We operate roadside telecom cabinets with sealed doors, and their electronics overheat in summer.
We need an outdoor cabinet air conditioner that bolts into the cabinet door and cools the inside air without letting outdoor air in.

1. Volume: 3,000 a year.
2. Cooling: at least 1,300 W with 35 °C both in the cabinet and outdoors.
3. Climate: unattended duty from -40 to 55 °C outdoors. In frost it must give at least 400 W of heat.
4. Supply: 230 V, 50 Hz, behind a 10 A type C breaker.
5. Door: the cut-out is 454 x 753 mm, with a flat land 20 mm wide round it on the inside. The unit is hung from inside. M6 bolts stand in two columns 471 apart (at 0, ±105.5, ±219.5 and ±316.5 from the middle) and two rows 770 apart (at 0, ±130 and ±190).
6. Depth from the door's inner face: at most 190 mm outwards, and 60 mm inwards with the supply plug in, wires apart.
7. Mass: at most 40 kg, for two fitters. It must survive 5 g jolts in transit.
8. Outdoor and cabinet air kept apart to IP55.
9. Condensate must never reach the cabinet, even with the door 3° out of level and a drain blocked.
10. Children can reach the outdoor face: ISO 13857 applies. The inner face is behind a lock.
11. Connections: a three-pole pluggable supply at 5.08 pitch; nine wire terminals at 5.08 for RS485, two inputs and an alarm changeover of 250 V, 2 A; our 71 x 29 mm controller cut-out.
12. Cost: €450 at the works, with no more than €40,000 of new tooling. We are a sheet-metal and coil shop with two brazers and no large moulding machines.

---

## What the door and the summer ask

At 35 °C on both sides an air-to-air exchanger moves no heat. Thermoelectric modules at a coefficient near 0.5 would draw 1,300 / 0.5 = 2,600 W, or 11.3 A, too much for the breaker. That leaves a compressor circuit.

The other load is transit. I estimate 31 kg, so 5 g gives 31 x 5 x 9.81 = 1,520 N. Fourteen M4 screws join the flange strips to the case: 109 N each if they share evenly.

## Two air loops in a 200 mm case

The case is 446 x 745 x 200, which leaves 4 mm all round in the cut-out. The flange face stands 34.5 mm behind the inner face, so most of the body is outdoors.

Cabinet air enters at the upper left, passes a centrifugal fan, goes down behind the evaporator and out through it. Outdoor air enters low at the back, passes the compressor and leaves through the condenser above.

The partition decides whether this fits. The inner fan's mounting plate ends 83 mm from the inner face; the compressor's front foot begins at 49 mm. No upright flat wall can stand behind one and ahead of the other. I therefore crank the wall: 99 mm back at the top, 35 mm at the foot, with an 11° slope between. The air space between slope and evaporator fins tapers from about 40 mm at the top to 4 mm at the bottom, in front of the drain pan's back, as the air leaves it.

| Choice | Taken | Alternative, and why it loses |
|---|---|---|
| Partition | cranked sheet | flat and upright: fan and compressor overlap by 34 mm in depth |
| Case | folded 1.0 mm steel | 2 mm in case and partition adds about 11 kg, to 42 kg; a moulded case needs large tools and machines |
| Refrigerant | R134a, about 24 bar at 75 °C condensing | R410A can't condense at 75 °C, above its critical point |
| Expansion | capillary, 1.3 bore | a thermostatic valve costs more and adds a moving part |
| Overflow | middle of the pan | at an end, a 3° tilt puts 12 + 22 = 34 mm at the other end, over a 27 mm rim |

## A circuit sized from the compressor's sweep

A rolling piston with bore 44, roller 36 and height 25 sweeps π/4 x (44² - 36²) x 25 = 12.6 cm³. At 47.5 turns a second, 85% filling and 20.5 kg/m³ that is 10.4 g/s; at 147 kJ/kg, about 1,530 W. The inner fan's 58 W warms the cabinet's air again, which leaves about 1,470 W.

Both coils use 7.94 mm tube in two rows on a 25.4 mm triangle, and 350 mm of fins at 2 mm pitch. One hairpin and one return bend therefore serve both. The evaporator has 14 tubes and 2.5 m² of fin, the condenser 22 tubes and 3.95 m². With an estimated 420 m³/h, the evaporator's face speed is 0.117 / (0.350 x 0.181) = 1.8 m/s, below the 2.5 m/s or so that carries drops off.

A switch stops the compressor at 26 bar, so the works test is 30 bar. At a belled tube end, 0.36 mm thick, that gives 3.0 x 8.04 / (2 x 0.36) = 34 MPa, less than a sixth of soft copper's tensile strength of about 220 MPa.

In cool weather the outer fan runs in bursts, to keep up the pressure that feeds the capillary.

## Water that must leave outdoors

A stainless pan under the evaporator drains by a hose through the base. A standpipe in its middle, 12 mm above the floor, has a second hose. At 3° the water at the low end stands 12 + 213 x tan 3° = 23 mm deep before the standpipe runs, inside the 27 mm rim. Silicone duckbills keep insects out of both hoses.

The outdoor bay gets wet through its grilles. The condenser's sill has a gutter lip that leads rain clear of the compressor's terminal, and the base has three drain holes.

## Fingers, blades and vibration

The intake has 6 mm square holes at 7.2 pitch, as open as the supply grille's 10 mm holes at 12 pitch (69%). ISO 13857 asks for 10 mm behind such a hole where children reach; the impeller's nearest edge is 15 mm behind the cover's face. At the exhaust the condenser's sharp fins, at up to 75 °C, lie 7 mm behind the cover's face, where a child's fingertip would touch them through 10 mm holes. It therefore has upright slots of 4 x 18 mm at 6 x 20 pitch, behind which ISO 13857 asks for 2 mm. Square 4 mm holes at 5.2 pitch would be no more open and take over four times the strokes. At 60% open, the pressure at 55 °C outdoors has to be tested. Four posts hold the cover off the fan bracket, so that a push can't bring the inlet ring onto the blades.

The return grille has the intake's 6 mm holes too. With the door open, a fitter's finger would reach the impeller 13 mm behind 10 mm holes, where ISO 13857 asks for 25; behind 6 mm holes it asks for 5.

The inner fan turns at 42 Hz on an overhung bracket. Folded rims and an angle riveted behind the partition should lift its first mode to about 56 Hz. The compressor floats on three soft grommets.

## Mains, signals and heat in one steel box

The box takes the cabinet side's upper right. Its lid carries the controller, terminals and supply header, so the cabinet's own wires are all connected from inside. Side by side at 5.08 pitch, the alarm's 250 V poles would stand too close to the signal poles. The alarm therefore takes the row's end next to the supply plug, and the place beside it is left without metal: 2 x 5.08 = 10.16 mm from pole centre to pole centre. A slot under that place lengthens the path along the board. Cooling draws 2.9 A, or 3.7 A at 55 °C outdoors, behind a 6.3 A slow fuse. The 500 W PTC heater isn't meant to run with it.

## Making 3,000 a year without large tools

| Pieces | Material | Process, and what it asks |
|---|---|---|
| Hood, left side, panel, cover, lid | galvanised steel, 1.0 (lid 1.2) | punched, folded where needed, powder coated; open corners |
| Base, flange strips | galvanised steel, 1.5 | the same |
| Partition, coil plates, electrical box | galvanised steel, 1.0 | punched and folded, zinc left bare for earthing |
| Inlet rings | steel DC01 | drawn, pierced, powder coated |
| Drain pan, ends, baffle, drain pipes | stainless steel 304 | folded, cut or bent, then welded and passivated |
| Fins | aluminium 3003-H14 | fin press; collars set the pitch |
| Pipes, hairpins, bends | copper | bent over a mandrel, brazed |
| Gaskets, linings | closed-cell foam | die-cut, self-adhesive |
| Controller housing | flame-retardant ABS | one small injection mould |

Compressor, fans, heater, drier, pressure switch, valve, transformer, capacitors, glands and fasteners are bought. The compressor comes with copper stubs, so its joints are copper to copper.

## Building from the partition outwards

1. Press nuts and studs into the sheets. Lace both coils, expand their tubes and braze the return bends.
2. Rivet the partition to the base and the welded pan to the partition; screw on the coils.
3. Set the compressor on its mounts, braze the pipes, then test, evacuate and charge while everything is open.
4. Fit fans, heater, box and wiring.
5. Gun sealant round the partition and close left side and hood on it wet.
6. Add cover, panel, flange strips and gaskets.

## Against the brief

| Need | Verdict |
|---|---|
| 3,000 a year | processes chosen for it; line capacity to be tested |
| 1,300 W cooling | about 1,470 W calculated, with the fan's heat already taken off; to be tested |
| -40 to 55 °C | to be tested |
| 400 W heat | heater rated 500 W; output in the air stream to be tested |
| Supply | met: 3.7 A at 55 °C outdoors against 10 A; starting against the breaker and the 6.3 A fuse to be tested |
| Door | met: 486 x 785 on a land of 494 x 793; 24 slots on the bolt pattern. At 6.5 mm wide they give a bolt 0.25 mm either way along the strip; the buyer has yet to state the bolts' tolerance, and a wider one needs wider slots |
| Depth | met: 167 mm out over the screw heads against 190, 47 mm in against 60 |
| Mass | met by estimate, 31 kg against 40 |
| 5 g | 109 N a flange screw; to be tested |
| IP55 | to be tested |
| Condensate | the pan holds its water by geometry at 3° with the drain blocked; drops carried by the air to be tested |
| ISO 13857 outdoors | met: blades 15 mm behind the intake's face against 10, fins 7 mm behind the exhaust's against 2 |
| Connections | sizes met; the alarm's 250 V poles stand 10.16 mm from the signal poles, and the insulation is to be tested |
| €450 and tooling | not costed; parts, labour and tools have to be priced before release; folded sheet, one tube pattern, the capillary and bought units serve it |

Trade-offs I accept, except the supply grille, which must change:

- The partition's seal depends on a hand-gunned bead.
- The duckbills hang 20 mm below the case and must be bent past the door's edge when the unit is hung.
- With its left end low by 3°, the pan keeps up to 20 mm of water there.
- The supply grille's 10 mm holes rely on the cabinet's lock. With the door open, a fitter's finger can touch the evaporator's fins 12 mm behind them, where ISO 13857 asks for 25. The grille must change to 6 mm holes at 7.2 pitch, which are as open and ask for 5.
- The vibration figures are estimates until measured.

design.py (build123d, millimetres) builds the pieces and their assembly, and ends with product, the parts list, where each made piece names the folder of its shop programs. Its other words: bodies: what moves as one, the first standing still; joins: how the copies of a body hold; joints: a tree, each at 0 in the pose drawn; after: joints that move first; stops: copies that meet at the end of a range; followers: pushed along until they touch; springs: their two ends; order: each copy with the way it comes from, and how far; show: about six seconds of the product at work; stands: false if it is held, hung or bolted down; mounted: what a wall, door or bench holds; comes_out: pulls right out; in_place: wound, tied or threaded where it sits; yearly: how many are made in a year; spec: the ratings, loads, sizes and flows of such a product; drives: what moves each axis; tools: tool points with their payload; harnesses: wires and cables with their ends, holds and runs, cut to length; fills: oil, gas, sand, potting or vacuum in a vessel, not drawn. Part 1 of 6:

FILE: design.py
"""Flange-mounted outdoor cabinet air conditioner: 1,500 W, 230 V, R134a."""

from functools import cache
from math import atan2, cos, degrees, radians, sin, sqrt, tan

from build123d import *
from build123d.topology import SkipClean


# ---------------------------------------------------------------- sizes
# Case sheets, linings and pipe runs share the case's datum: x from the middle, y from the inner face, z from the flange's lower edge.

# Case
WIDTH, HEIGHT, DEPTH = 446, 745, 200
SHEET, HEAVY = 1.0, 1.5  # every bend has an inside radius of one thickness
RIVET_HOLE, M4_HOLE, M3_HOLE, M4_NUT_HOLE, M3_NUT_HOLE = 4.1, 4.5, 3.5, 5.4, 4.2
CASE_RIVET, BASE_RIVET, DOME_RIVET, RIVET_UPSET = 7, 8, 8, 2.2  # lengths as bought, and what setting takes off; ISO 16585 4 x 8 grips 1.5 to 3
FLANGE = 20
SIDE = WIDTH / 2
BOTTOM, MID, TOP = FLANGE, FLANGE + HEIGHT / 2, FLANGE + HEIGHT
FRONT, REAR = 2.4, DEPTH - SHEET  # outer faces of the lips that carry the covers
LIP, LIP_END = 13.5, 207
SEAM_TAB = 33  # the left side's tab under the top
BASE_RIM = 17
SEAM_RIVET_X, SEAM_RIVET_Y = -209.5, (15, 113.5, 186)
BASE_RIVET_Y, BASE_HOLE_Z = (60, 120, 180), BOTTOM + 10.5
RAIN_HOLE, RAIN_HOLE_X, RAIN_HOLE_Y = 6, (0, 80, 160), 179

# Inner panel and outdoor cover
PANEL_PLAY, PANEL_EDGE = 0.6, 8
SPACER_RING, PANEL_SCREW, HEAD_PROUD, PAN_SCREW = (8, 6, FRONT - SHEET), 8, 0.3, 6
PANEL_X, PANEL_Z = SIDE + PANEL_PLAY + SHEET, HEIGHT / 2 + PANEL_PLAY + SHEET
SCREW_INSET = 7.5
PANEL_SINK, FLANGE_SINK, LID_SINK, RIVET_SINK, BASE_SINK = (5.9, 7.2), (5.2, 7.2), (3.9, 5.5), (4.7, 7, 120), (4.1, 7, 120)  # countersinks: hole, mouth, cone
PANEL_SCREW_TOP, PANEL_SCREW_PITCH = 737, 190
CELL, CELL_PITCH = 10, 12
RETURN_ROWS = (7, 11, 13, 15, 17, 17, 19, 19, 19, 19, 19, 19, 19, 17, 17, 15, 13, 11, 7)  # of the intake's holes: ISO 13857 asks 5 behind them indoors; the impeller runs 13 behind
SUPPLY_AT, SUPPLY_ROWS = (8, 332.5), (29,) * 13
RIB_OFFSET, RIB_LENGTH, RIB_WIDTH, RIB_DEPTH = 97, 436, 20, 0.8
RIB_GAP = 2 * RIB_OFFSET - RIB_WIDTH
BRIDGE_X, BRIDGE_Z = 189, 481
BRIDGE_LENGTH, BRIDGE_WIDTH, BRIDGE_HEIGHT = 17, 4, 3
CONTROLLER_AT, CONTROLLER_WINDOW = (128.5, 670), (86, 39)
TERMINAL_WINDOW_AT, TERMINAL_WINDOW = (128.5, 552.5), (122, 62)
LABEL = 0.2
SHOCK_LABEL_AT, WIRING_LABEL_AT, RATING_LABEL_AT, CAUTION_LABEL_AT = (165.5, 603.5), (118, 486), (-130, 146), (123.5, 185)
SHOCK_LABEL, WIRING_LABEL, RATING_LABEL, CAUTION_LABEL = (25, 35, 2), (100, 66, 1), (70, 148, 1), (105, 66, 3)  # width, height, corner
COVER_INSET, COVER_RIB_OFFSET, COVER_RIB_LENGTH = 1.5, 160, 380
GUARD_CELL, GUARD_PITCH, INTAKE_CELLS = 6, 7.2, 25  # ISO 13857 asks 10 behind this square where children reach; the blades run 19 behind it
INTAKE_ROWS = [2 * int(sqrt((INTAKE_CELLS / 2) ** 2 - (k - INTAKE_CELLS // 2) ** 2)) + 1 for k in range(INTAKE_CELLS)]
EXHAUST_AT, EXHAUST_ROWS = (0, 614), (58,) * 13
EXHAUST_CELL, EXHAUST_PITCH, EXHAUST_STRETCH = 4, 6, 14  # slots 4 x 18: ISO 13857 asks 2 behind them; the condenser's fins lie 7 behind

# Mounting flange: M6 bolts round a door cut-out of 454 x 753
FLANGE_EDGE, FLANGE_SCREW_Y, FLANGE_FACE = 17, 26, 33
FLANGE_BACK = FLANGE_FACE + HEAVY
SLOT, SLOT_OFFSET = (10, 6.5), 12.5
END_SLOTS, END_SCREWS = (-190, -130, 0, 130, 190), (-200, 0, 200)
SIDE_SLOTS, SIDE_SCREWS = (-316.5, -219.5, -105.5, 0, 105.5, 219.5, 316.5), (-345, -115, 115, 345)
CORNER_CHAMFER, LEG_CHAMFER, CORNER_HOLE, CORNER_SLOT = 10, 6, 10.5, (8, 4)

# Foam and sealant
DOOR_GASKET = 3
PANEL_GASKET, COIL_SEAL, TOP_SEAL, PIPE_SEAL, LINING, SEAL_BAND = 2, 4, 6, 3, 5, 12
LINING_FRONT, NUT_RELIEF, FOAM_SQUEEZE = 12, 10, 0.3
BEAD, FILLING, FLANGE_BEAD, SEAM_BEAD = 4, 6, 2, 1.4
LINED = SIDE - SHEET - LINING

# Partition: upright, sloping forward behind the evaporator, upright again
WALL_Y, KNEE_Z, SLOPE_ANGLE, SLOPE_LENGTH = 99, 440, 11, 335
WALL_FLANGE, WALL_RIVET = 15, 8.5
WALL_TOP_RIVET_X, WALL_SIDE_RIVET_Z = 120, (732, 514)
SLOPE_RIVET, FOOT_RIVET_Z, FOOT_RIVET_X = 185, 70, (-180, 0, 180)
FOOT_Y = WALL_Y - SLOPE_LENGTH * sin(radians(SLOPE_ANGLE))
FOOT_Z = KNEE_Z - SLOPE_LENGTH * cos(radians(SLOPE_ANGLE))
NOTCH_X, NOTCH_FROM, NOTCH_TO = -200, 98, 150  # the pipes' way through its left edge
GROMMET_HOLE, GROMMET_BORE, HOSE_HOLE = 14, 10, 18
GLAND_Z, GLAND_THREAD, LOCK_NUT = 462, 8, 5
GLAND_AT = {"compressor": (140, GLAND_Z), "outer fan": (198, GLAND_Z), "pressure": (56, GLAND_Z), "probe": (-193, 530)}  # the outer fan's is a socket
GLAND_SIZES = {"compressor": (16, 19, 25), "outer fan": (16, 19, 14), "pressure": (12, 15, 22), "probe": (12, 15, 22)}  # thread, across flats, height
FAN_PLUG, FAN_COUPLING, FAN_PINS = (18, 46), (12, 9), (1.5, 5.5)  # M12 power: body and thread as (across, long); pin and its circle
BLIND_NUT, BLIND_THREAD, SEAL_WASHER = (5.2, 11.2), 6.8, (9, 4.2, 1)  # they close the partition's screw holes
M4_NUT_BODY, CLINCH_BITE = (7.9, 2), 0.2  # the bite is across the serrations that swage the sheet into an undercut
STIFFENER_X, STIFFENER_EDGE, STIFFENER_LEGS = 2, 8, (20, 35)  # its rivets' line, their edge distance, foot and upstand
STIFFENER_Z, STIFFENER_RIVET_Z = (448, 757), (460, 525, 590, 694, 745)

# Coils: two staggered rows of 5/16 inch tube on a 25.4 triangle
TUBE, TUBE_WALL, TUBE_PITCH = 7.94, 0.4, 25.4
COLLAR, EXPANDED, EXPANDED_WALL = 8.15, 8.2, 0.385  # the tube is laced with 0.2 of play, then expanded 0.05 tight
ROW_PITCH = TUBE_PITCH * sin(radians(60))
COIL_DEPTH, FIN_MARGIN = 44, 8
FIN, FIN_PITCH, PACK_FINS, PACKS = 0.15, 2, 25, 7
COIL_LENGTH = PACKS * PACK_FINS * FIN_PITCH
TUBE_STUB, HAIRPIN_STUB, SOCKET, RETURN_LEG = 11, 4, 8, 14
HAIRPIN_LEG = TUBE_STUB + COIL_LENGTH + HAIRPIN_STUB
BRAZE_GAP, BELL_WALL, BELL_CONE = 0.05, 0.36, 1.5
COIL_LIP, COIL_RIM, COIL_FOOT, COIL_SCREW, GUTTER_LIP = 3, 14, 15, 7.5, 7
EVAPORATOR_TUBES, CONDENSER_TUBES = 14, 22
EVAPORATOR_LIP, EVAPORATOR_LOW = SHEET + COIL_SEAL * (1 - FOAM_SQUEEZE), 241  # its end plates' front face and lower edge
PAN_FRONT, CATCH_GAP = EVAPORATOR_LIP + RIB_DEPTH, 6  # pan and coil cover stand behind the panel's ribs; drops fall between the pan's front and the fins
EVAPORATOR_AT = (SUPPLY_AT[0] - COIL_LENGTH / 2, PAN_FRONT + SHEET + CATCH_GAP, SUPPLY_AT[1])
CONDENSER_AT = (-COIL_LENGTH / 2, REAR - COIL_SEAL * (1 - FOAM_SQUEEZE) - COIL_LIP - COIL_DEPTH, 618.5)
CONDENSER_RIVET_X, CONDENSER_RIVET_Y, COVER_RIVET_Y, COVER_RIVET_Z = 169, 170.5, (12, 34), 8
CONDENSER_SCREW_Z, EVAPORATOR_SCREW_DOWN = (490, 735), (25, 150)

# Drain
PAN_X, PAN_FLOOR, PAN_RIM, PAN_BACK = 213, 217, 245, 264  # it holds its water at a tilt of 3 degrees
SPLASH_ROOT, SPLASH_LIP, SPLASH_LEAN = PAN_RIM + 2, 8, 20
BAFFLE_TOP, BAFFLE_LENGTH, BAFFLE_EAR, BAFFLE_PLAY, WATER_WAY = EVAPORATOR_LOW - 0.5, COIL_LENGTH + 8, 8, 0.2, (18, 6)
PAN_RIVET_X, PAN_RIVET_Z = (-140, 8, 156), 256
DRAIN_X, DRAIN_Y, DRAIN_Z, OUTLET_Y = 160, 18, 184, 128  # between the baffle's legs, where the drops fall and the fan's pressure doesn't reach
OVERFLOW_X, OVERFLOW_Z = 0, 230  # in the middle, so that it runs before the rim does at 3 degrees of tilt either way
OUTLET_X = (DRAIN_X, OVERFLOW_X)
SPIGOT, SPIGOT_SEAL, HOSE, HOSE_BORE, HOSE_RADIUS = 10, 9, 12.7, 9.5, 46
SPIGOT_PIPE = (SPIGOT, 1, 18)  # outside, wall, bend radius
HOSE_START, SPIGOT_END, HOSE_END_Z = 6, 24, 10  # the first two behind the slope's cold face
DUCKBILL, DUCKBILL_CUFF, DUCKBILL_BORE, DUCKBILL_WALL, DUCKBILL_SLIT = 10, 6, 12, 0.8, 1

# Fans: backward-curved impellers on size 92 external-rotor motors
INNER_FAN_AT, INNER_FAN_Y = (-87, 642), 81.5
OUTER_FAN_AT, OUTER_FAN_Y = (80, 255), 114
INNER_RING, OUTER_RING = (170, 125.5, 14), (215, 155, 16)  # outside, throat, height
INNER_RING_CIRCLE, OUTER_RING_CIRCLE, RING_NECK = 158, 204, 3
MOTOR_CIRCLE, MOTOR_THREAD, MOTOR_FLANGE = 58, 6.5, (72, 8)  # four M4
BALL_BEARING, BEARING_SEATS, BEARING_TUBE = (8, 22, 7), (9, 36), 26  # two 608
FAN_STATOR, FAN_CORE_Z, FAN_STACKS, FAN_AIR_GAP = 68, 28, {"inner": 16, "outer": 22}, 0.3
FAN_SLOTS, FAN_END_TURNS = (16, (12, 5.5), 50), ((14, 6, 2.5), 50, 1)  # count, size, circle; section, circle, gap
CUP, CUP_WALL, CUP_RIM, CUP_TOP, CUP_CHAMFER, BACK_PLATE_Z = 92, 2.5, 10, 51, 6, 19
BRACKET_WIDTH, BRACKET_HOLE, BRACKET_FOOT = 80, 25, 21
INNER_BRACKET_SPAN, OUTER_BRACKET_SPAN, INNER_FOOT_SCREW, OUTER_FOOT_SCREW = 95, 122, 13, 14
OUTER_BRACKET_WIDTH, BRACKET_RIM = 100, 12
POST, POST_FLATS, POST_THREAD, POST_PITCH = REAR - OUTER_FAN_Y, 7, 10, (82, 226)
INNER_IMPELLER, OUTER_IMPELLER, BLADES, RING_OVERLAP, RING_GAP = 190, 220, 7, 2, 3
FAN_TIE = Pos(70, 0)  # on the bracket, in line with the motor's lead

# Compressor: 12.6 cm3 rolling piston
COMPRESSOR_AT, COMPRESSOR_TURN = (-112, 138), 210
MOUNT_CIRCLE, MOUNT_COLUMN, MOUNT_HEIGHT, MOUNT_NECK, MOUNT_CAP, FOOT_PLATE = 150, 26, 16, 18, 5, 2.5
MOUNT_SWAY, MOUNT_LIFT, MOUNT_LIP = 1.5, 1, 2  # room round the sleeve and under the washer; only the lip at the foot centres the rubber
SLEEVE, SLEEVE_LENGTH = (9, 6.6), MOUNT_HEIGHT + FOOT_PLATE + MOUNT_CAP + MOUNT_LIFT
MOUNT_WASHER, MOUNT_STUD = (22, 6.6, 2), 40  # ISO 7094, wider than the foot's hole
SHELL, SHELL_WALL, SHELL_BOTTOM, SHELL_TOP = 106, 3, -8, 222
BORE, ROLLER, JOURNAL, ECCENTRIC = 44, 36, 16, 25
THROW = (BORE - ROLLER) / 2
OIL_FILM = 0.04
CYLINDER_Z, CYLINDER_HEIGHT = 32, 25
VANE_ANGLE, VANE_LENGTH, VANE_THICKNESS, SPRING_SEAT = -28, 20, 3.2, 48.5
VANE_SPRING = SPRING_SEAT - (ROLLER / 2 - THROW + VANE_LENGTH)
PORT_ANGLE, BEARING_FLANGE, BEARING_PLATE, MUFFLER_WALL, MUFFLER_HEIGHT = -46, 74, 7, 1.2, 13
PUMP_BOLT, PUMP_BOLT_CIRCLE, PUMP_BOLT_ANGLES = 5, 60, (30, 100, 170, 240)
STATOR_Z, STATOR_HEIGHT, STATOR_FLATS, ROTOR, AIR_GAP = 108, 66, 94, 53, 0.5
STATOR_SLOTS, SLOT_MOUTH = (24, (11, 4), 68), (8, 1.6)  # count, size, circle
END_TURNS, END_TURN_CIRCLE, END_TURN_GAP, END_RING, COUNTERWEIGHT = (16, 20, 5), 72, 2, 8, 7
ACCUMULATOR, ACCUMULATOR_OFFSET, ACCUMULATOR_TOP, HOLDER_Z = 45, 84, 193, 150
DISCHARGE_TOP, SUCTION_TOP, STUB_BOSS, VESSEL_WALL = 252, 213, 3, 1.2
TERMINAL_OFFSET, TERMINAL_COVER, COVER_STUD, COVER_OUTLINE = 27, 22, 30, (28, 48, 9)
COVER_GASKET, COVER_REBATE = (3, 1.5), 1.2  # width and thickness; the rebate squeezes it by 20%
PIN, PIN_CIRCLE, PIN_CLUSTER_AT, EARTH_TAB_AT = 2.3, 13.4, (0, 12), (-6, -10)

# Pipe runs as (outside, wall, bend radius)
SUCTION_PIPE, LINE_PIPE, CAPILLARY = (9.52, 0.7, 16), (TUBE, 0.7, 16), (2.5, 0.6, 6)
PIPE_X, RISER_X, PIPE_LUG = -208, -213, 26
OUTLET_Z, TEE_Y, TEE_Z, TEE_LENGTH, FITTING_WALL = 335, 135, 376, 26, 0.8
CHARGING_TUBE, CHARGING_HOLE = (6.35, 0.7), 10
VALVE_AT, VALVE_LENGTH, FLARE, FLARE_PITCH, FLARE_LENGTH, CAP_DEPTH = (-88, 158), 26, 11.11, 1.27, 12, 9  # 1/4 inch SAE flare, 7/16-20 UNF
SUCTION_LEG, SUCTION_RISER, SUCTION_LOW, SUCTION_ARCH, SUCTION_HIGH = (-185, 178), (PIPE_X, 137), 95, 280, 415
INSULATION, INSULATION_FROM_Y, INSULATION_GAP = 6, 88, 3  # its wall, its start, and how far it keeps from the accumulator
DISCHARGE_LEG, DISCHARGE_RISER, DISCHARGE_LOW, DISCHARGE_ARCH, DISCHARGE_HIGH = (-45, 167), (-45, 121), 80, 355, 445
DISCHARGE_TEE_X, GAUGE_PIPE, PIPE_CLIP_X, CLIP_POST = -95, (*CHARGING_TUBE, 16), -122, 7.2
SWITCH_AT, SWITCH_CAPSULE, SWITCH_LENGTH, CUT_OUT_BAR = (-50, 160), 17, 42, 26
DRIER, DRIER_X, DRIER_TOP, DRIER_LENGTH, DRIER_SCREENS, LIQUID_Z = 19, -150, 412, 80, (-20, -58), 438
STAY_X, STAY_Z, STAY_FLANGE, STAY_SCREW, STAY_SCREW_Z, DRIER_CLIP_Z = -122, (365, 399), 22, 13, (374, 390), 386
CAPILLARY_Z, CAPILLARY_COIL, CAPILLARY_PITCH, CAPILLARY_TURNS = 300, 18, 4, 4
CAPILLARY_CROSS_Y, CAPILLARY_DROP_Y, BUSH_WALL = 100, 52, 2.7
TIE_BAND, TIE_TURNS = (2.5, 1), (0.5, 0.75)  # width and thickness; places round the capillary's coil
PROBE, PROBE_LENGTH, WELL_INSET = 5, 25, 1
WELL_TUBE = 11  # the return bend below it is the evaporator's first after the capillary, and the condenser's middle one
CLIP_WALL, CLIP_WIDTH, CLIP_BAND, CLIP_TAB, CLIP_EAR = 2, 12, 9, 1, 6  # cushioned P-clips for pipes, DIN 3016
NYLON_WALL, NYLON_TAB = 1.3, 2.4  # nylon P-clips for cables

# Heater
HEATER_AT, HEATER_SIZE, HEATER_HOLE = (-75, 66, 478), (180, 34, 26), 60
HEATER_CAP, HEATER_FINS, HEATER_FIN_PITCH, HEATER_SCREW = 14, 37, 4, 9
HEATER_CLEAR = HEATER_SIZE[2] / 2 + 60  # no foam comes nearer to its middle

# Electrical box
BOX_LEFT, BOX_RIGHT, BOX_BOTTOM, BOX_TOP, BOX_FLANGE = 40, 211, 500, 745, 15
LID, LID_RIGHT = 1.2, 208.5
BOX_FRONT, BOX_FLOOR = FRONT + LID, WALL_Y - SHEET
LID_SCREW_X, LID_SCREW_Z, LID_KEEPER_Z = (48.5, 202.5), (527.5, 672.5), 600
BOX_SCREW_X, BOX_SCREW_Z = (66, 186), (510, 735)
BOARD, BOARD_CORNER, BOARD_HOLE = 1.6, 1, 3.2
BOARD_AT, BOARD_SIZE, BOARD_INSET, BOARD_STANDOFF = (125.5, 680), (130, 90), 5, 10
MAINS_ROW, MAINS_PITCH = -33, 18
MAINS_PLUGS = {name: (f"J{k + 1}", (2.5 - k) * MAINS_PITCH, *poles) for k, (name, *poles) in enumerate(  # reference, place along the board, live net, its pin, the neutral's pin
    (("supply", "L", 1, 3), ("outer fan", "L_OUTER", 1, 4), ("compressor", "L_COOL", 3, 1), ("transformer", "L_FUSED", 1, 3), ("inner fan", "L_FAN", 1, 5), ("heater", "L_HEAT", 1, 2)))}
PROBE_NETS, PRESSURE_NETS, DISPLAY_NETS = ("AIR", "GND", "COIL", "GND", "CONDENSER", "GND"), ("+12V", "PRESSURE_OK"), ("+5V", "GND", "SCL", "SDA")
SIGNAL_NETS = ("RS485_A", "RS485_B", "IN1", "IN2", "GND")
ALARM_PINS = {1: "ALARM_NC", 4: "ALARM_NO", 7: "ALARM_COM"}  # 250 V 2 A, on plugs of its own with two ways empty between poles
TRANSFORMER_AT, TRANSFORMER_FEET, CORE, CORE_STACK = (128, 606), 30, 48, 18  # EI 48 laminations
CORE_LEG, CORE_HEIGHT = CORE / 6, CORE * 5 / 6
BOBBIN, BOBBIN_WALL, BOBBIN_PLAY, WINDING_BUILD = (31.4, 36, 23.6), 0.8, 0.5, 5.8
BOBBIN_TUBE = [size + BOBBIN_PLAY + 2 * BOBBIN_WALL for size in (2 * CORE_LEG, CORE_STACK)]
CHEEK_PITCH = (BOBBIN[2] - BOBBIN_WALL) / 2
FAN_CAPACITOR_AT, CAPACITOR_EAR = {"inner fan": (79, 598), "outer fan": (177, 598)}, 24
FAN_CAPACITOR, FAN_TAB_PITCH, FAN_TAB_ROW = (26, 37, 14), 12, -10
RUN_CAPACITOR_AT, RUN_CAPACITOR, STRAP_HOLE, RUN_TAB_PITCH = (81, 541), (40, 80), 30, (7, 18)
CAPACITOR_PAD = (16, 12, 3)
STRAP_HEIGHT = RUN_CAPACITOR[0] + CAPACITOR_PAD[2] * (1 - FOAM_SQUEEZE)
EARTH_AT = {"supply": (188, 562), "compressor": (171, 568), "outer fan": (188, 530), "inner fan": (63, 570), "lid": (130, 735)}
EARTH_WASHER, EARTH_LUG, LID_EARTH_AT = 0.8, 0.8, (160, 722)
FLOOR_GROMMETS = {"compressor": (150, 52), "outer fan": (198, 66)}
SIDE_GROMMETS = {"heater": (46, 522), "inner fan": (74, 628), "probes": (60, 725)}
RIGHT_TIES = {"outer fan": (68, 536), "supply": (42, 590), "alarm": (34, 636), "signals": (30, 672), "lid": (58, 714)}
LEFT_TIES = {"heater": (46, 575), "transformer": (35, 662)}
AIR_PROBE_AT, CLIP_HEIGHT = (60, 675), 7

# Leads: screwed clips hold them outdoors, self-adhesive mounts the probes' on the box
CABLES = {"compressor": 7, "outer fan": 5.7, "inner fan": 5.7, "pressure": 4.2, "probe": 3.5}
MOUNT_PAD, MOUNT_SADDLE = (20, 20, 1.5), (7, 9, 4.5)
SLOPE_CLIPS = {"compressor": ((-45, 325, 55), (3, 386, 40), (62, 418, 12)), "outer fan": ((140, 412, 10),)}  # x, z, rise
PROBE_LANE, COVER_TIE_X, WALL_MOUNT_Z = 25, (-138, -18), (545, 612, 680)
MOTOR_OUTLET = (42, 0, 6)

# Controller in a 71 x 29 panel cut-out
CUTOUT, BEZEL, BEZEL_HEIGHT = (71, 29), (80, 36), 3
BEZEL_BOW, OVERLAY, OVERLAY_PLAY = 1, (73.5, 31.5, 1), 0.2  # the ends' sagitta; the film's width, height and corner
FACE_WALL, HOUSING_WALL, HOUSING_DEPTH, HOUSING_PLAY = 2, 1.4, 18, 0.25
TONGUE, TONGUE_SLIT, BARB, BARB_RAMP, BARB_LEAD = (8, 13), 1.2, 0.9, 0.45, 5
SKIRT, SKIRT_DRAFT = [size - 2 * HOUSING_PLAY for size in CUTOUT], 0.5
DISPLAY, DIGITS, DIGIT_PITCH = (37.6, 19, 8), 3, 12.2
DIGIT, DIGIT_SLANT, SEGMENT = (6.6, 12.8), 7, 1.3
STATUS_DOT, STATUS_DOT_AT = 1.2, (-3.9, 8.2)  # from the middle of its digit
KEYS, KEY, KEY_TRAVEL = ((-26.5, 0), (26.5, 5.25), (26.5, -5.25)), 9, 0.25
DISPLAY_BOARD, DISPLAY_BOARD_HOLE, DISPLAY_PLUG = (64, 25), 2.4, (-16, 0)  # it leaves each snap tongue 1.7 to bend in
DISPLAY_BOARD_DEPTH, DISPLAY_BOSSES = 5.3, ((-26.5, 9), (-26.5, -9), (21.5, 0))
SWITCH_BODY, SWITCH_HEIGHT = 3.5, 8  # the plungers end 0.1 under the overlay

# Terminals at 5.08 pitch
POLE, SIGNAL_WAYS, EMPTY_WAY, LEVER_WIDTH = 5.08, 10, 6, 4.6  # the way without metal parts the signals, on its left, from the alarm's 250 V
SIGNAL_AT, SIGNAL_DEPTH, SIGNAL_HEIGHT = (106, 549.5), 15, 13.4
SIGNAL_WIDTH, SIGNAL_WINDOW, WIRE_ENTRY_Y = SIGNAL_WAYS * POLE + 1.5, (53.1, 16), 1.2
LEVER = [(3.5, -6), (4.3, -7), (3.3, -8.5), (6.9, -8.5), (5.9, -7), (7.5, -6), (7.5, 0.2), (6.3, 1.2), (5.5, 0.6), (3.5, 0.6)]  # its section, from the block's face
TERMINAL_STANDOFF, TERMINAL_BOARD, TERMINAL_PLUG = 8, (56, 88), (0, 30)
CREEP_SLOT, CREEP_SLOT_X = (20, 1.2), ((EMPTY_WAY - (SIGNAL_WAYS - 1) / 2) * POLE,)  # through the board, under the empty way
SUPPLY_PLUG_AT, HEADER_FLANGE, HEADER_SCREW = (164.5, 551), (36, 17.5, 4.4), (13.2, 4)
HEADER_WINDOW = (18.2, 13.2)
PLUG_REACH, PLUG_ENGAGED, PLUG_HEIGHT, PLUG_EAR = 12.4, 8, 15, (5, 5.6, 6.5)
LOCK_SCREW_AT, CLAMP_SCREW_Z = (2 * POLE, -3.5), 3.5
PLUG_THREAD, PLUG_PITCH, LOCK_ENGAGED, CLAMP_SEAT, CLAMP_SCREW = 2.5, 0.45, 3.6, 3, 3.7


# ---------------------------------------------------------------- places
UP, DOWN, LEFT, RIGHT, INDOORS, OUTDOORS = (0, 0, 1), (0, 0, -1), (-1, 0, 0), (1, 0, 0), (0, -1, 0), (0, 1, 0)
ON_FLOOR, UNDER_FLOOR = (Align.CENTER, Align.CENTER, Align.MIN), (Align.CENTER, Align.CENTER, Align.MAX)


def seat(x, y, z, facing):
    """A place on a face, its z pointing out of the work."""
    return Location(Plane((x, y, z), x_dir=OUTDOORS if facing[0] else RIGHT, z_dir=facing))


def front(at, y=0):
    return seat(at[0], y, at[1], INDOORS)


def rear(at, y=DEPTH):
    return seat(at[0], y, at[1], OUTDOORS)


def deeper(places, depth):
    return [p * Pos(0, 0, -depth) for p in places]


def behind(places, depth):
    """The same axes, seen from the far side of work of that depth."""
    return [p * Pos(0, 0, -depth) * Rot(180, 0, 0) for p in places]


def four(place, circle):
    return [place * Pos(p.position) for p in PolarLocations(circle / 2, 4, 45).locations]


SLOPE = Pos(0, WALL_Y, KNEE_Z) * Rot(90 - SLOPE_ANGLE, 0, 0)  # the slope's cold face; its y runs up to the knee


def wall_y(z):
    return WALL_Y - (KNEE_Z - z) * tan(radians(SLOPE_ANGLE))


def down_slope(z):
    return (KNEE_Z - z) / cos(radians(SLOPE_ANGLE))


def on_slope(x, z, off=0):
    return SLOPE * Pos(x, -down_slope(z), off)


def slope_yz(down, off=0):
    return tuple((SLOPE * Pos(0, -down, off)).position)[1:]


def fin_height(tubes):
    return (tubes - 1) * TUBE_PITCH / 2 + 2 * FIN_MARGIN


def tube_centres(tubes):
    """From the top down, the rear row first: the order in which they are joined."""
    return [Vector((COIL_DEPTH + (-1) ** k * ROW_PITCH) / 2, ((tubes - 1) / 2 - k) * TUBE_PITCH / 2) for k in range(tubes)]


def tube_pairs(coil, tubes, first):
    centres = tube_centres(tubes)
    return [coil * Pos((a + b) / 2) * Rot(0, 0, degrees(atan2((b - a).Y, (b - a).X))) for a, b in zip(centres[first::2], centres[first + 1::2])]


def tube_mouth(coil, tubes, k, inside=SOCKET):
    return (coil * Pos(tube_centres(tubes)[k]) * Pos(0, 0, inside - TUBE_STUB)).position


def well_place(coil, tubes):
    """Along the crown of a return bend, on its upper side; the mouth looks indoors and up."""
    upper, lower = (tube_mouth(coil, tubes, k) for k in (WELL_TUBE, WELL_TUBE + 1))
    bend = Location(Plane((upper + lower) / 2, x_dir=RIGHT, z_dir=upper - lower))
    return bend * Pos(WELL_INSET - RETURN_LEG - TUBE_PITCH / 2, (TUBE + PROBE + 1) / 2, -PROBE_LENGTH / 2)


def clip_axis(d, wall=CLIP_WALL):
    return Pos(0, 0, d / 2 + wall)


def clip_ear(d, wall=CLIP_WALL, tab=CLIP_TAB):
    """The seat of the screw on a P-clip for this diameter."""
    return Pos(0, d / 2 + wall + CLIP_EAR, tab)


EVAPORATOR, CONDENSER = seat(*EVAPORATOR_AT, RIGHT), seat(*CONDENSER_AT, RIGHT)
COILS = {"evaporator": (EVAPORATOR, EVAPORATOR_TUBES), "condenser": (CONDENSER, CONDENSER_TUBES)}
CAP_Z = round(EVAPORATOR_AT[2] + fin_height(EVAPORATOR_TUBES) / 2 + 1)
SILL_Z = round(CONDENSER_AT[2] - fin_height(CONDENSER_TUBES) / 2 - 1)
COIL_COVERS = {"evaporator": Pos(SUPPLY_AT[0], EVAPORATOR_AT[1], CAP_Z), "condenser": Pos(0, CONDENSER_AT[1] + COIL_DEPTH, SILL_Z) * Rot(180, 0, 0)}
COVER_RIVETS = [seat(s * (COIL_LENGTH / 2 + SHEET), y, COVER_RIVET_Z, (s, 0, 0)) for s in (-1, 1) for y in COVER_RIVET_Y]
COVER_TIES = [Pos(x, PROBE_LANE - EVAPORATOR_AT[1], SHEET) for x in COVER_TIE_X]
END_FLANGES = [Pos(0, 0, TOP), Pos(0, 0, BOTTOM) * Rot(0, 180, 0)]
SIDE_FLANGES = [Pos(SIDE, 0, MID) * Rot(0, 90, 0), Pos(-SIDE, 0, MID) * Rot(0, -90, 0)]
INNER_FAN, OUTER_FAN = front(INNER_FAN_AT, INNER_FAN_Y), rear(OUTER_FAN_AT, OUTER_FAN_Y)
FAN_POSTS = [OUTER_FAN * p for p in GridLocations(*POST_PITCH, 2, 2).locations]
OUTER_FEET = [down_slope(OUTER_FAN_AT[1] + s * OUTER_BRACKET_SPAN) for s in (1, -1)]
COMPRESSOR = Pos(*COMPRESSOR_AT, BOTTOM + HEAVY + MOUNT_HEIGHT) * Rot(0, 0, COMPRESSOR_TURN)
FEET = [Pos(p.position) for p in PolarLocations(MOUNT_CIRCLE / 2, 3, 60).locations]
MOUNTS = [COMPRESSOR * p * Pos(0, 0, -MOUNT_HEIGHT) for p in FEET]
TERMINAL, TERMINAL_CLUSTER, EARTH_TAB = Pos(-TERMINAL_OFFSET, 0, SHELL_TOP), Pos(PIN_CLUSTER_AT), Pos(EARTH_TAB_AT)
TERMINAL_PINS = [TERMINAL_CLUSTER * p for p in PolarLocations(PIN_CIRCLE / 2, 3, 90).locations]
PUMP_Z = CYLINDER_Z + CYLINDER_HEIGHT / 2
PUMP_TOP = CYLINDER_Z + CYLINDER_HEIGHT + BEARING_PLATE
PUMP_BOLTS = [Rot(0, 0, angle) * Pos(PUMP_BOLT_CIRCLE / 2, 0, PUMP_TOP) for angle in PUMP_BOLT_ANGLES]
PORT = Rot(0, 0, PORT_ANGLE) * Pos(BORE / 2 - 1, 0, PUMP_TOP)
PUMP = COMPRESSOR * Rot(0, 0, VANE_ANGLE)  # its x runs out along the vane
VANE = PUMP * Pos(ROLLER / 2 - THROW, 0, PUMP_Z)
DRIER_Y = tube_mouth(CONDENSER, CONDENSER_TUBES, -1).Y
WELLS = [well_place(*coil) for coil in COILS.values()]
STAY_FACE = DRIER_Y - DRIER / 2 - CLIP_WALL
DRIER_CLIP = rear((DRIER_X, DRIER_CLIP_Z), STAY_FACE) * Rot(0, 0, -90)
PIPE_CLIP = rear((PIPE_CLIP_X, DISCHARGE_HIGH), DISCHARGE_RISER[1] - round(TUBE / 2 + CLIP_WALL)) * Rot(0, 0, 180)
CLIP_POST_LENGTH = PIPE_CLIP.position.Y - WALL_Y
PIPE_POST = PIPE_CLIP * clip_ear(round(TUBE)) * Pos(0, 0, -CLIP_TAB - CLIP_POST_LENGTH)
CAPILLARY_TIES = [Pos(DRIER_X - CAPILLARY_PITCH * ((CAPILLARY_TURNS - 1) / 2 + turn), DRIER_Y - CAPILLARY_COIL, CAPILLARY_Z + CAPILLARY_COIL)
                  * Rot(-360 * turn, 0, 0) * Pos(0, CAPILLARY_COIL) for turn in TIE_TURNS]
DISCHARGE_TEE = Pos(DISCHARGE_TEE_X, DISCHARGE_RISER[1], DISCHARGE_HIGH) * Rot(0, 90, 0)
SERVICE_TEE = Pos(PIPE_X, TEE_Y, TEE_Z) * Rot(0, 0, -90)
ACCESS_VALVE, CHARGING_GROMMET = seat(*VALVE_AT, TEE_Z, OUTDOORS), seat(STAY_X + HEAVY, TEE_Y, TEE_Z, RIGHT)
PRESSURE_SWITCH = seat(*SWITCH_AT, DISCHARGE_HIGH, RIGHT)
PIPE_GROMMET = seat(CONDENSER_AT[0] - SHEET, DISCHARGE_RISER[1], DISCHARGE_HIGH, LEFT)
DRAINS = [on_slope(x, DRAIN_Z) for x in OUTLET_X]
HOSE_GROMMETS, HOSE_ENDS = ([Pos(x, OUTLET_Y, z) for x in OUTLET_X] for z in (BOTTOM + HEAVY, HOSE_END_Z))
CONTROLLER = front(CONTROLLER_AT, FRONT)
DISPLAY_FACE = CONTROLLER * Pos(0, 0, -DISPLAY_BOARD_DEPTH)
SIGNAL = front(SIGNAL_AT, FRONT + TERMINAL_STANDOFF)
LEVERS = [Pos((k - (SIGNAL_WAYS - 1) / 2) * POLE, 0, SIGNAL_HEIGHT) for k in range(SIGNAL_WAYS) if k != EMPTY_WAY]
HEADER = front(SUPPLY_PLUG_AT, FRONT)
SUPPLY_PLUG = HEADER * Pos(0, 0, HEADER_FLANGE[2])
LOCK_HOLES = [Pos(s * LOCK_SCREW_AT[0], LOCK_SCREW_AT[1]) for s in (-1, 1)]
LOCK_SCREWS = [SUPPLY_PLUG * p * Pos(0, 0, PLUG_EAR[2]) for p in LOCK_HOLES]
CLAMP_SCREWS = [seat(k * POLE, PLUG_HEIGHT / 2 - CLAMP_SEAT, CLAMP_SCREW_Z, OUTDOORS) for k in (-1, 0, 1)]
PANEL_RIBS = [front((0, SUPPLY_AT[1] + s * RIB_OFFSET)) for s in (-1, 1)]
PANEL_BRIDGES = [front((s * BRIDGE_X, BRIDGE_Z)) for s in (-1, 1)]
COVER_RIBS = [rear((0, OUTER_FAN_AT[1] + s * COVER_RIB_OFFSET)) for s in (-1, 1)]
CAPACITOR_STOP = front(RUN_CAPACITOR_AT, BOX_FLOOR) * Pos((RUN_CAPACITOR[1] + BRIDGE_WIDTH) / 2, 0) * Rot(0, 0, 90)  # the can lies between it and the left wall
AIR_PROBE = seat(BOX_LEFT, *AIR_PROBE_AT, LEFT)
PROBES = {"coil": WELLS[0], "air": AIR_PROBE * seat(0, PROBE_LENGTH / 2, CLIP_HEIGHT, INDOORS), "condenser": WELLS[1]}
FAN_MOTORS = {"inner fan": INNER_FAN, "outer fan": OUTER_FAN * Rot(0, 0, -90)}  # their x runs out along the lead
REAR_BEARING, FRONT_BEARING = (Pos(0, 0, z) for z in BEARING_SEATS)
TRANSFORMER = front(TRANSFORMER_AT, BOX_FLOOR)
CORE_MIDDLE = TRANSFORMER * Pos(0, 0, CORE_HEIGHT / 2)
FAN_CAPACITORS = {key: front(at, BOX_FLOOR) for key, at in FAN_CAPACITOR_AT.items()}
COMPRESSOR_CAPACITOR = seat(RUN_CAPACITOR_AT[0], BOX_FLOOR - RUN_CAPACITOR[0] / 2, RUN_CAPACITOR_AT[1], RIGHT)
EARTHS = {key: front(at, BOX_FLOOR) for key, at in EARTH_AT.items()}
LID_EARTH = rear(LID_EARTH_AT, BOX_FRONT)
GLANDS = {key: rear(at, WALL_Y + SHEET) for key, at in GLAND_AT.items()}
BOX_TIES = {key: seat(x, *at, facing) * Rot(0, 0, 90) for ties, x, facing in ((RIGHT_TIES, BOX_RIGHT - SHEET, LEFT), (LEFT_TIES, BOX_LEFT + SHEET, RIGHT)) for key, at in ties.items()}
CABLE_CLIPS = {key: [on_slope(x, z, -SHEET) * Rot(0, 0, rise) * Rot(0, 180, 0) for x, z, rise in clips] for key, clips in SLOPE_CLIPS.items()}
TIE_MOUNTS = {"box": [seat(BOX_LEFT, PROBE_LANE, z, LEFT) * Rot(0, 0, 90) for z in WALL_MOUNT_Z]}

SCREW_X = SIDE - SCREW_INSET
PANEL_SCREWS = {
    "hood": [front((SCREW_X, PANEL_SCREW_TOP - k * PANEL_SCREW_PITCH)) for k in range(4)] + [front((0, TOP - SCREW_INSET))],
    "side": [front((-SCREW_X, PANEL_SCREW_TOP - k * PANEL_SCREW_PITCH)) for k in range(4)],
    "base": [front((x, BASE_HOLE_Z)) for x in FOOT_RIVET_X],
    "box": [front((x, z)) for x in LID_SCREW_X for z in LID_SCREW_Z],
}
COVER_SCREWS = {
    "hood": [rear((SCREW_X, MID + z)) for z in SIDE_SCREWS] + [rear((0, TOP - SCREW_INSET))],
    "side": [rear((-SCREW_X, MID + z)) for z in SIDE_SCREWS],
    "base": [rear((0, BASE_HOLE_Z))],
}
END_SEATS, SIDE_SEATS = ([Pos(x, FLANGE_SCREW_Y, HEAVY) for x in row] for row in (END_SCREWS, SIDE_SCREWS))
FLANGE_SCREWS = {
    "hood": [END_FLANGES[0] * p for p in END_SEATS] + [SIDE_FLANGES[0] * p for p in SIDE_SEATS],
    "side": [SIDE_FLANGES[1] * p for p in SIDE_SEATS],
    "base": [END_FLANGES[1] * p for p in END_SEATS],
}


def side_rivets(s):
    spots = [(WALL_Y + WALL_RIVET, z) for z in WALL_SIDE_RIVET_Z] + [slope_yz(SLOPE_RIVET, -WALL_RIVET), (FOOT_Y + WALL_RIVET, FOOT_RIVET_Z)]
    return [seat(s * SIDE, y, z, (s, 0, 0)) for y, z in spots + [(y, BASE_HOLE_Z) for y in BASE_RIVET_Y]]


def every(groups):
    return [place for places in groups.values() for place in places]


FLUSH_RIVETS = {
    "right": side_rivets(1),
    "left": side_rivets(-1),
    "seam": [seat(SEAM_RIVET_X, y, TOP, UP) for y in SEAM_RIVET_Y],
    "wall top": [seat(s * WALL_TOP_RIVET_X, WALL_Y + WALL_RIVET, TOP, UP) for s in (-1, 1)],
    "condenser": [seat(s * CONDENSER_RIVET_X, CONDENSER_RIVET_Y, TOP, UP) for s in (-1, 1)],
    "foot": [seat(x, FOOT_Y + WALL_RIVET, BOTTOM, DOWN) for x in FOOT_RIVET_X],
}
BASE_RIVETS = {key: [p for p in places if p.position.Z <= BASE_HOLE_Z + 1] for key, places in FLUSH_RIVETS.items()}
CASE_RIVETS = {key: [p for p in places if p.position.Z > BASE_HOLE_Z + 1] for key, places in FLUSH_RIVETS.items()}
DOME_RIVETS = {
    "inner ring": four(front(INNER_FAN_AT), INNER_RING_CIRCLE),
    "outer ring": four(rear(OUTER_FAN_AT), OUTER_RING_CIRCLE),
    "pan": behind([on_slope(x, PAN_RIVET_Z) for x in PAN_RIVET_X], SHEET),
    "stiffener": [front((STIFFENER_X, z), WALL_Y) for z in STIFFENER_RIVET_Z],
    **{coil: [place * p for p in COVER_RIVETS] for coil, place in COIL_COVERS.items()},
}
COIL_SEATS = {
    "evaporator": behind([SLOPE * Pos(SUPPLY_AT[0] + s * (COIL_LENGTH / 2 - COIL_SCREW), -d) for s in (-1, 1) for d in EVAPORATOR_SCREW_DOWN], SHEET),
    "condenser": [front((s * (COIL_LENGTH / 2 - COIL_SCREW), z), WALL_Y) for s in (-1, 1) for z in CONDENSER_SCREW_Z],
}
SEAL_WASHERS = {**COIL_SEATS, "terminal": [COMPRESSOR * TERMINAL * Pos(0, 0, TERMINAL_COVER)]}

PAN_SCREWS = {
    "cover": every(COVER_SCREWS) + deeper(FAN_POSTS, -POST - SHEET),
    "posts": behind(FAN_POSTS, HEAVY),
    **{coil: deeper(places, -SEAL_WASHER[2]) for coil, places in COIL_SEATS.items()},
    "inner motor": behind(four(INNER_FAN, MOTOR_CIRCLE), HEAVY),
    "outer motor": behind(four(OUTER_FAN, MOTOR_CIRCLE), HEAVY),
    "inner bracket": [front(INNER_FAN_AT, WALL_Y - HEAVY) * Pos(s * (INNER_BRACKET_SPAN + INNER_FOOT_SCREW), v * BRACKET_HOLE) for s in (-1, 1) for v in (-1, 1)],
    "outer bracket": behind([SLOPE * Pos(OUTER_FAN_AT[0] + v * BRACKET_HOLE, s * OUTER_FOOT_SCREW - d) for s, d in zip((1, -1), OUTER_FEET) for v in (-1, 1)], SHEET + HEAVY),
    "heater bracket": [front((HEATER_AT[0] + s * HEATER_HOLE, HEATER_AT[2]), WALL_Y - SHEET) for s in (-1, 1)],
    "heater": [Pos(HEATER_AT) * seat(s * (HEATER_SIZE[0] / 2 + SHEET), y, 0, (s, 0, 0)) for s in (-1, 1) for y in (-HEATER_SCREW, HEATER_SCREW)],
    "box": [front((x, z), BOX_FLOOR) for x in BOX_SCREW_X for z in BOX_SCREW_Z],
    "stay": behind([on_slope(STAY_X + STAY_SCREW, z) for z in STAY_SCREW_Z], SHEET + HEAVY),
    "cable clips": [place * clip_ear(CABLES[key], NYLON_WALL, NYLON_TAB) for key, places in CABLE_CLIPS.items() for place in places],
    "drier clip": [DRIER_CLIP * clip_ear(DRIER)],
    "pipe clip": [PIPE_CLIP * clip_ear(round(TUBE))],
}
BLIND_NUTS = {
    "wall": behind(PAN_SCREWS["inner bracket"], HEAVY + SHEET) + behind(PAN_SCREWS["heater bracket"] + PAN_SCREWS["box"], 2 * SHEET),
    "slope": behind(PAN_SCREWS["outer bracket"] + PAN_SCREWS["stay"], HEAVY + SHEET) + behind(PAN_SCREWS["cable clips"], NYLON_TAB + SHEET),
}
CLINCH_NUTS = {
    **{key: behind(PANEL_SCREWS[key], FRONT + t) + behind(COVER_SCREWS[key], SHEET + t) + behind(FLANGE_SCREWS[key], HEAVY + t) for key, t in (("hood", SHEET), ("side", SHEET), ("base", HEAVY))},
    "box": behind(PANEL_SCREWS["box"], BOX_FRONT + SHEET),
    "stay": behind(PAN_SCREWS["drier clip"], CLIP_TAB + HEAVY),
    **{f"{coil} {end}": behind(COIL_SEATS[coil][k:k + 2], 2 * SHEET) for coil in COILS for end, k in (("left", 0), ("right", 2))},
}
LID_SCREWS = [front((x, LID_KEEPER_Z), FRONT) for x in LID_SCREW_X]
BOARD_HOLES, TERMINAL_BOARD_HOLES = ([Pos(u * (w / 2 - BOARD_INSET), v * (h / 2 - BOARD_INSET)) for u in (-1, 1) for v in (-1, 1)] for w, h in (BOARD_SIZE, TERMINAL_BOARD))
HEADER_HOLES = [Pos(s * HEADER_SCREW[0], HEADER_SCREW[1]) for s in (-1, 1)]
STANDOFFS = {"box": [front(BOARD_AT, WALL_Y) * p for p in BOARD_HOLES], "lid": behind([front(SIGNAL_AT, FRONT) * p for p in TERMINAL_BOARD_HOLES], 0)}
SMALL_SCREWS = {
    "board": deeper(STANDOFFS["box"], -BOARD_STANDOFF - BOARD),
    "terminal board": deeper(STANDOFFS["lid"], -TERMINAL_STANDOFF - BOARD),
    "header": deeper([HEADER * p for p in HEADER_HOLES], -2),
}
SMALL_NUTS = {"box": behind(LID_SCREWS, LID + SHEET), "lid": behind([HEADER * p for p in HEADER_HOLES], LID)}
TRANSFORMER_STUDS = [front(TRANSFORMER_AT, WALL_Y) * Pos(s * TRANSFORMER_FEET, 0) for s in (-1, 1)]
BOX_STUDS = {
    "fan capacitors": [front(at, WALL_Y) * Pos(0, CAPACITOR_EAR) for at in FAN_CAPACITOR_AT.values()],
    "strap": [front(RUN_CAPACITOR_AT, WALL_Y) * Pos(0, s * STRAP_HOLE) for s in (-1, 1)],
}
GROMMETS = {"box": [seat(x, y, BOX_BOTTOM, DOWN) for x, y in FLOOR_GROMMETS.values()] + [seat(BOX_LEFT, y, z, LEFT) for y, z in SIDE_GROMMETS.values()]}


# ---------------------------------------------------------------- features that pieces share
def folded(plane, points, t=SHEET):
    """The section of a folded sheet. The points run along one face, with the metal on their left."""
    face = [Vector(p) for p in points]
    ways = [(b - a).normalized() for a, b in zip(face, face[1:])]
    lefts = [Vector(-w.Y, w.X) for w in ways]
    other = [p + (a + b) * (t / (1 + a.dot(b))) for p, a, b in zip(face, lefts[:1] + lefts, lefts + lefts[-1:])]
    with BuildSketch(plane) as section:
        Polygon(*face, *reversed(other), align=None)
        for k in range(1, len(face) - 1):
            outside, inside = (face[k], other[k]) if ways[k - 1].cross(ways[k]).Z > 0 else (other[k], face[k])
            for corner, radius in ((inside, t), (outside, 2 * t)):
                fillet(section.vertices().sort_by_distance(corner)[0], radius)
    return section.sketch


def fold_x(points, x0, x1, t=SHEET):
    """A folded sheet of section (y, z) from x0 to x1."""
    extrude(folded(Plane.YZ.offset(x0), points, t), x1 - x0, dir=RIGHT)


def fold_y(points, y0, y1, t=SHEET):
    """A folded sheet of section (x, z) from y0 to y1."""
    extrude(folded(Plane.XZ.offset(-y0), points, t), y1 - y0, dir=OUTDOORS)


def fold_z(points, z0, z1, t=SHEET):
    """A folded sheet of section (x, y) from z0 to z1."""
    extrude(folded(Plane.XY.offset(z0), points, t), z1 - z0, dir=UP)


def fold_slope(points, start, end, t=SHEET):
    """A folded sheet of section (x, depth behind the slope's cold face), between two distances below the knee."""
    plane = Plane(SLOPE * Pos(0, -end) * Rot(-90, 0, 0))
    extrude(folded(plane, points, t), end - start, dir=plane.z_dir)


def pierce(places, d, reach=3):
    with Locations(*places):
        Hole(d / 2, reach)


def countersink(places, d, mouth, angle=90):
    with Locations(*places):
        CounterSinkHole(d / 2, mouth / 2, 2, angle)


def punch_grilles(*fields, cell=CELL, pitch=CELL_PITCH, stretch=0):
    """Fields of square holes, each a place and the number of holes in its rows. Stretched, they are upright slots."""
    cells = [place * Pos((k - (n - 1) / 2) * pitch, (r - (len(rows) - 1) / 2) * (pitch + stretch)) for place, rows in fields for r, n in enumerate(rows) for k in range(n)]
    with SkipClean(), Locations(*cells):
        Box(cell, cell + stretch, 3 * SHEET, mode=Mode.SUBTRACT)


def sink_rib(place, length):  # straight walls at 45 degrees, as the turret's tool forms them
    """A flat rib pressed into the face at this place."""
    for start, mode in ((SHEET, Mode.ADD), (0, Mode.SUBTRACT)):
        with BuildSketch(Plane(place).offset(-start)) as root:
            RectangleRounded(length + 2 * RIB_DEPTH, RIB_WIDTH + 2 * RIB_DEPTH, 3 + RIB_DEPTH)
        with BuildSketch(Plane(place).offset(-start - RIB_DEPTH)) as floor:
            RectangleRounded(length, RIB_WIDTH, 3)
        loft([root.sketch, floor.sketch], ruled=True, mode=mode)


def raise_bridge(place, t=SHEET):  # straight ramps, as the turret's tool forms them
    """A lanced bridge for a cable tie, along x of this place."""
    end, crest = BRIDGE_LENGTH / 2, BRIDGE_LENGTH / 2 - BRIDGE_HEIGHT
    arch = [(-end, 0), (-crest, BRIDGE_HEIGHT), (crest, BRIDGE_HEIGHT), (end, 0)]
    with Locations(place):
        Box(BRIDGE_LENGTH, BRIDGE_WIDTH, t, align=UNDER_FLOOR, mode=Mode.SUBTRACT)
    with BuildSketch(Plane(place * Rot(90, 0, 0))) as band:
        Polygon(*[(x, z - t) for x, z in arch], *reversed(arch), align=None)
    extrude(band.sketch, BRIDGE_WIDTH / 2, both=True)


def turned(*points):
    """Half a section in (radius, z), to revolve about z."""
    with BuildSketch(Plane.XZ) as half:
        Polygon(*points, align=None)
    return half.sketch


def tube_section(path, d, wall):
    with BuildSketch(Plane(path @ 0, z_dir=path % 0)) as ring:
        Circle(d / 2)
        Circle(d / 2 - wall, mode=Mode.SUBTRACT)
    return ring.sketch


def bent_pipe(corners, d, wall, radius):
    with BuildPart() as pipe:
        with BuildLine() as run:
            FilletPolyline(*corners, radius=radius)
        sweep(tube_section(run.wire(), d, wall), run.wire())
    return pipe.part


def stator_slots(count, size, circle, mode=Mode.ADD):
    with PolarLocations(circle / 2, count):
        SlotOverall(*size, mode=mode)


def motor_winding(slots, middle, stack, section, circle, gap):
    """Main and auxiliary windings of two poles: the wire in the slots, and the laced end turns."""
    reach = (stack + section[1]) / 2 + gap
    with BuildPart() as winding:
        with BuildSketch(Plane.XY.offset(middle)):
            stator_slots(*slots)
        extrude(amount=reach, both=True)
        with BuildSketch(Plane.XZ):
            with Locations(*[(circle / 2, middle + s * reach) for s in (-1, 1)]):
                RectangleRounded(*section)
        revolve()
    return winding.part


# ---------------------------------------------------------------- case
def make_inner_panel():
    low, high, bend = MID - PANEL_Z, MID + PANEL_Z, 2 * SHEET
    with BuildPart() as panel:
        fold_z([(-PANEL_X, PANEL_EDGE), (-PANEL_X, 0), (PANEL_X, 0), (PANEL_X, PANEL_EDGE)], low + bend, high - bend)
        fold_x([(PANEL_EDGE, high), (0, high), (0, low), (PANEL_EDGE, low)], bend - PANEL_X, PANEL_X - bend)
        for rib, bridge in zip(PANEL_RIBS, PANEL_BRIDGES):
            sink_rib(rib, RIB_LENGTH)
            raise_bridge(bridge)
        with BuildSketch(Plane.XZ):
            with Locations(CONTROLLER_AT):
                RectangleRounded(*CONTROLLER_WINDOW, 3)
            with Locations(TERMINAL_WINDOW_AT):
                Rectangle(*TERMINAL_WINDOW)
        extrude(amount=-SHEET, mode=Mode.SUBTRACT)
        countersink(every(PANEL_SCREWS), *PANEL_SINK)
        pierce(DOME_RIVETS["inner ring"], RIVET_HOLE)
        punch_grilles((front(SUPPLY_AT), SUPPLY_ROWS))
        punch_grilles((front(INNER_FAN_AT), RETURN_ROWS), cell=GUARD_CELL, pitch=GUARD_PITCH)
    return panel.part


def make_outdoor_cover():
    with BuildPart() as cover:
        with Locations(rear((0, MID))):
            Box(WIDTH - 2 * COVER_INSET, HEIGHT - 2 * COVER_INSET, SHEET, align=UNDER_FLOOR)
        for rib in COVER_RIBS:
            sink_rib(rib, COVER_RIB_LENGTH)
        pierce(PAN_SCREWS["cover"], M4_HOLE)
        pierce(DOME_RIVETS["outer ring"], RIVET_HOLE)
        punch_grilles((rear(EXHAUST_AT), EXHAUST_ROWS), cell=EXHAUST_CELL, pitch=EXHAUST_PITCH, stretch=EXHAUST_STRETCH)
        punch_grilles((rear(OUTER_FAN_AT), INTAKE_ROWS), cell=GUARD_CELL, pitch=GUARD_PITCH)
    return cover.part


def make_hood():
    """Top and right side in one sheet."""
    bend = 2 * SHEET
    with BuildPart() as hood:
        fold_y([(SIDE, BOTTOM), (SIDE, TOP), (-SIDE, TOP)], FRONT + bend, REAR - bend)
        fold_x([(REAR, TOP - LIP), (REAR, TOP), (FRONT, TOP), (FRONT, TOP - LIP)], -LIP_END, LIP_END)
        fold_z([(SIDE - LIP, FRONT), (SIDE, FRONT), (SIDE, REAR), (SIDE - LIP, REAR)], BOTTOM, TOP - 4)
        countersink([p for key in ("right", "seam", "wall top", "condenser") for p in FLUSH_RIVETS[key]], *RIVET_SINK)
        pierce(CLINCH_NUTS["hood"], M4_NUT_HOLE)
    return hood.part
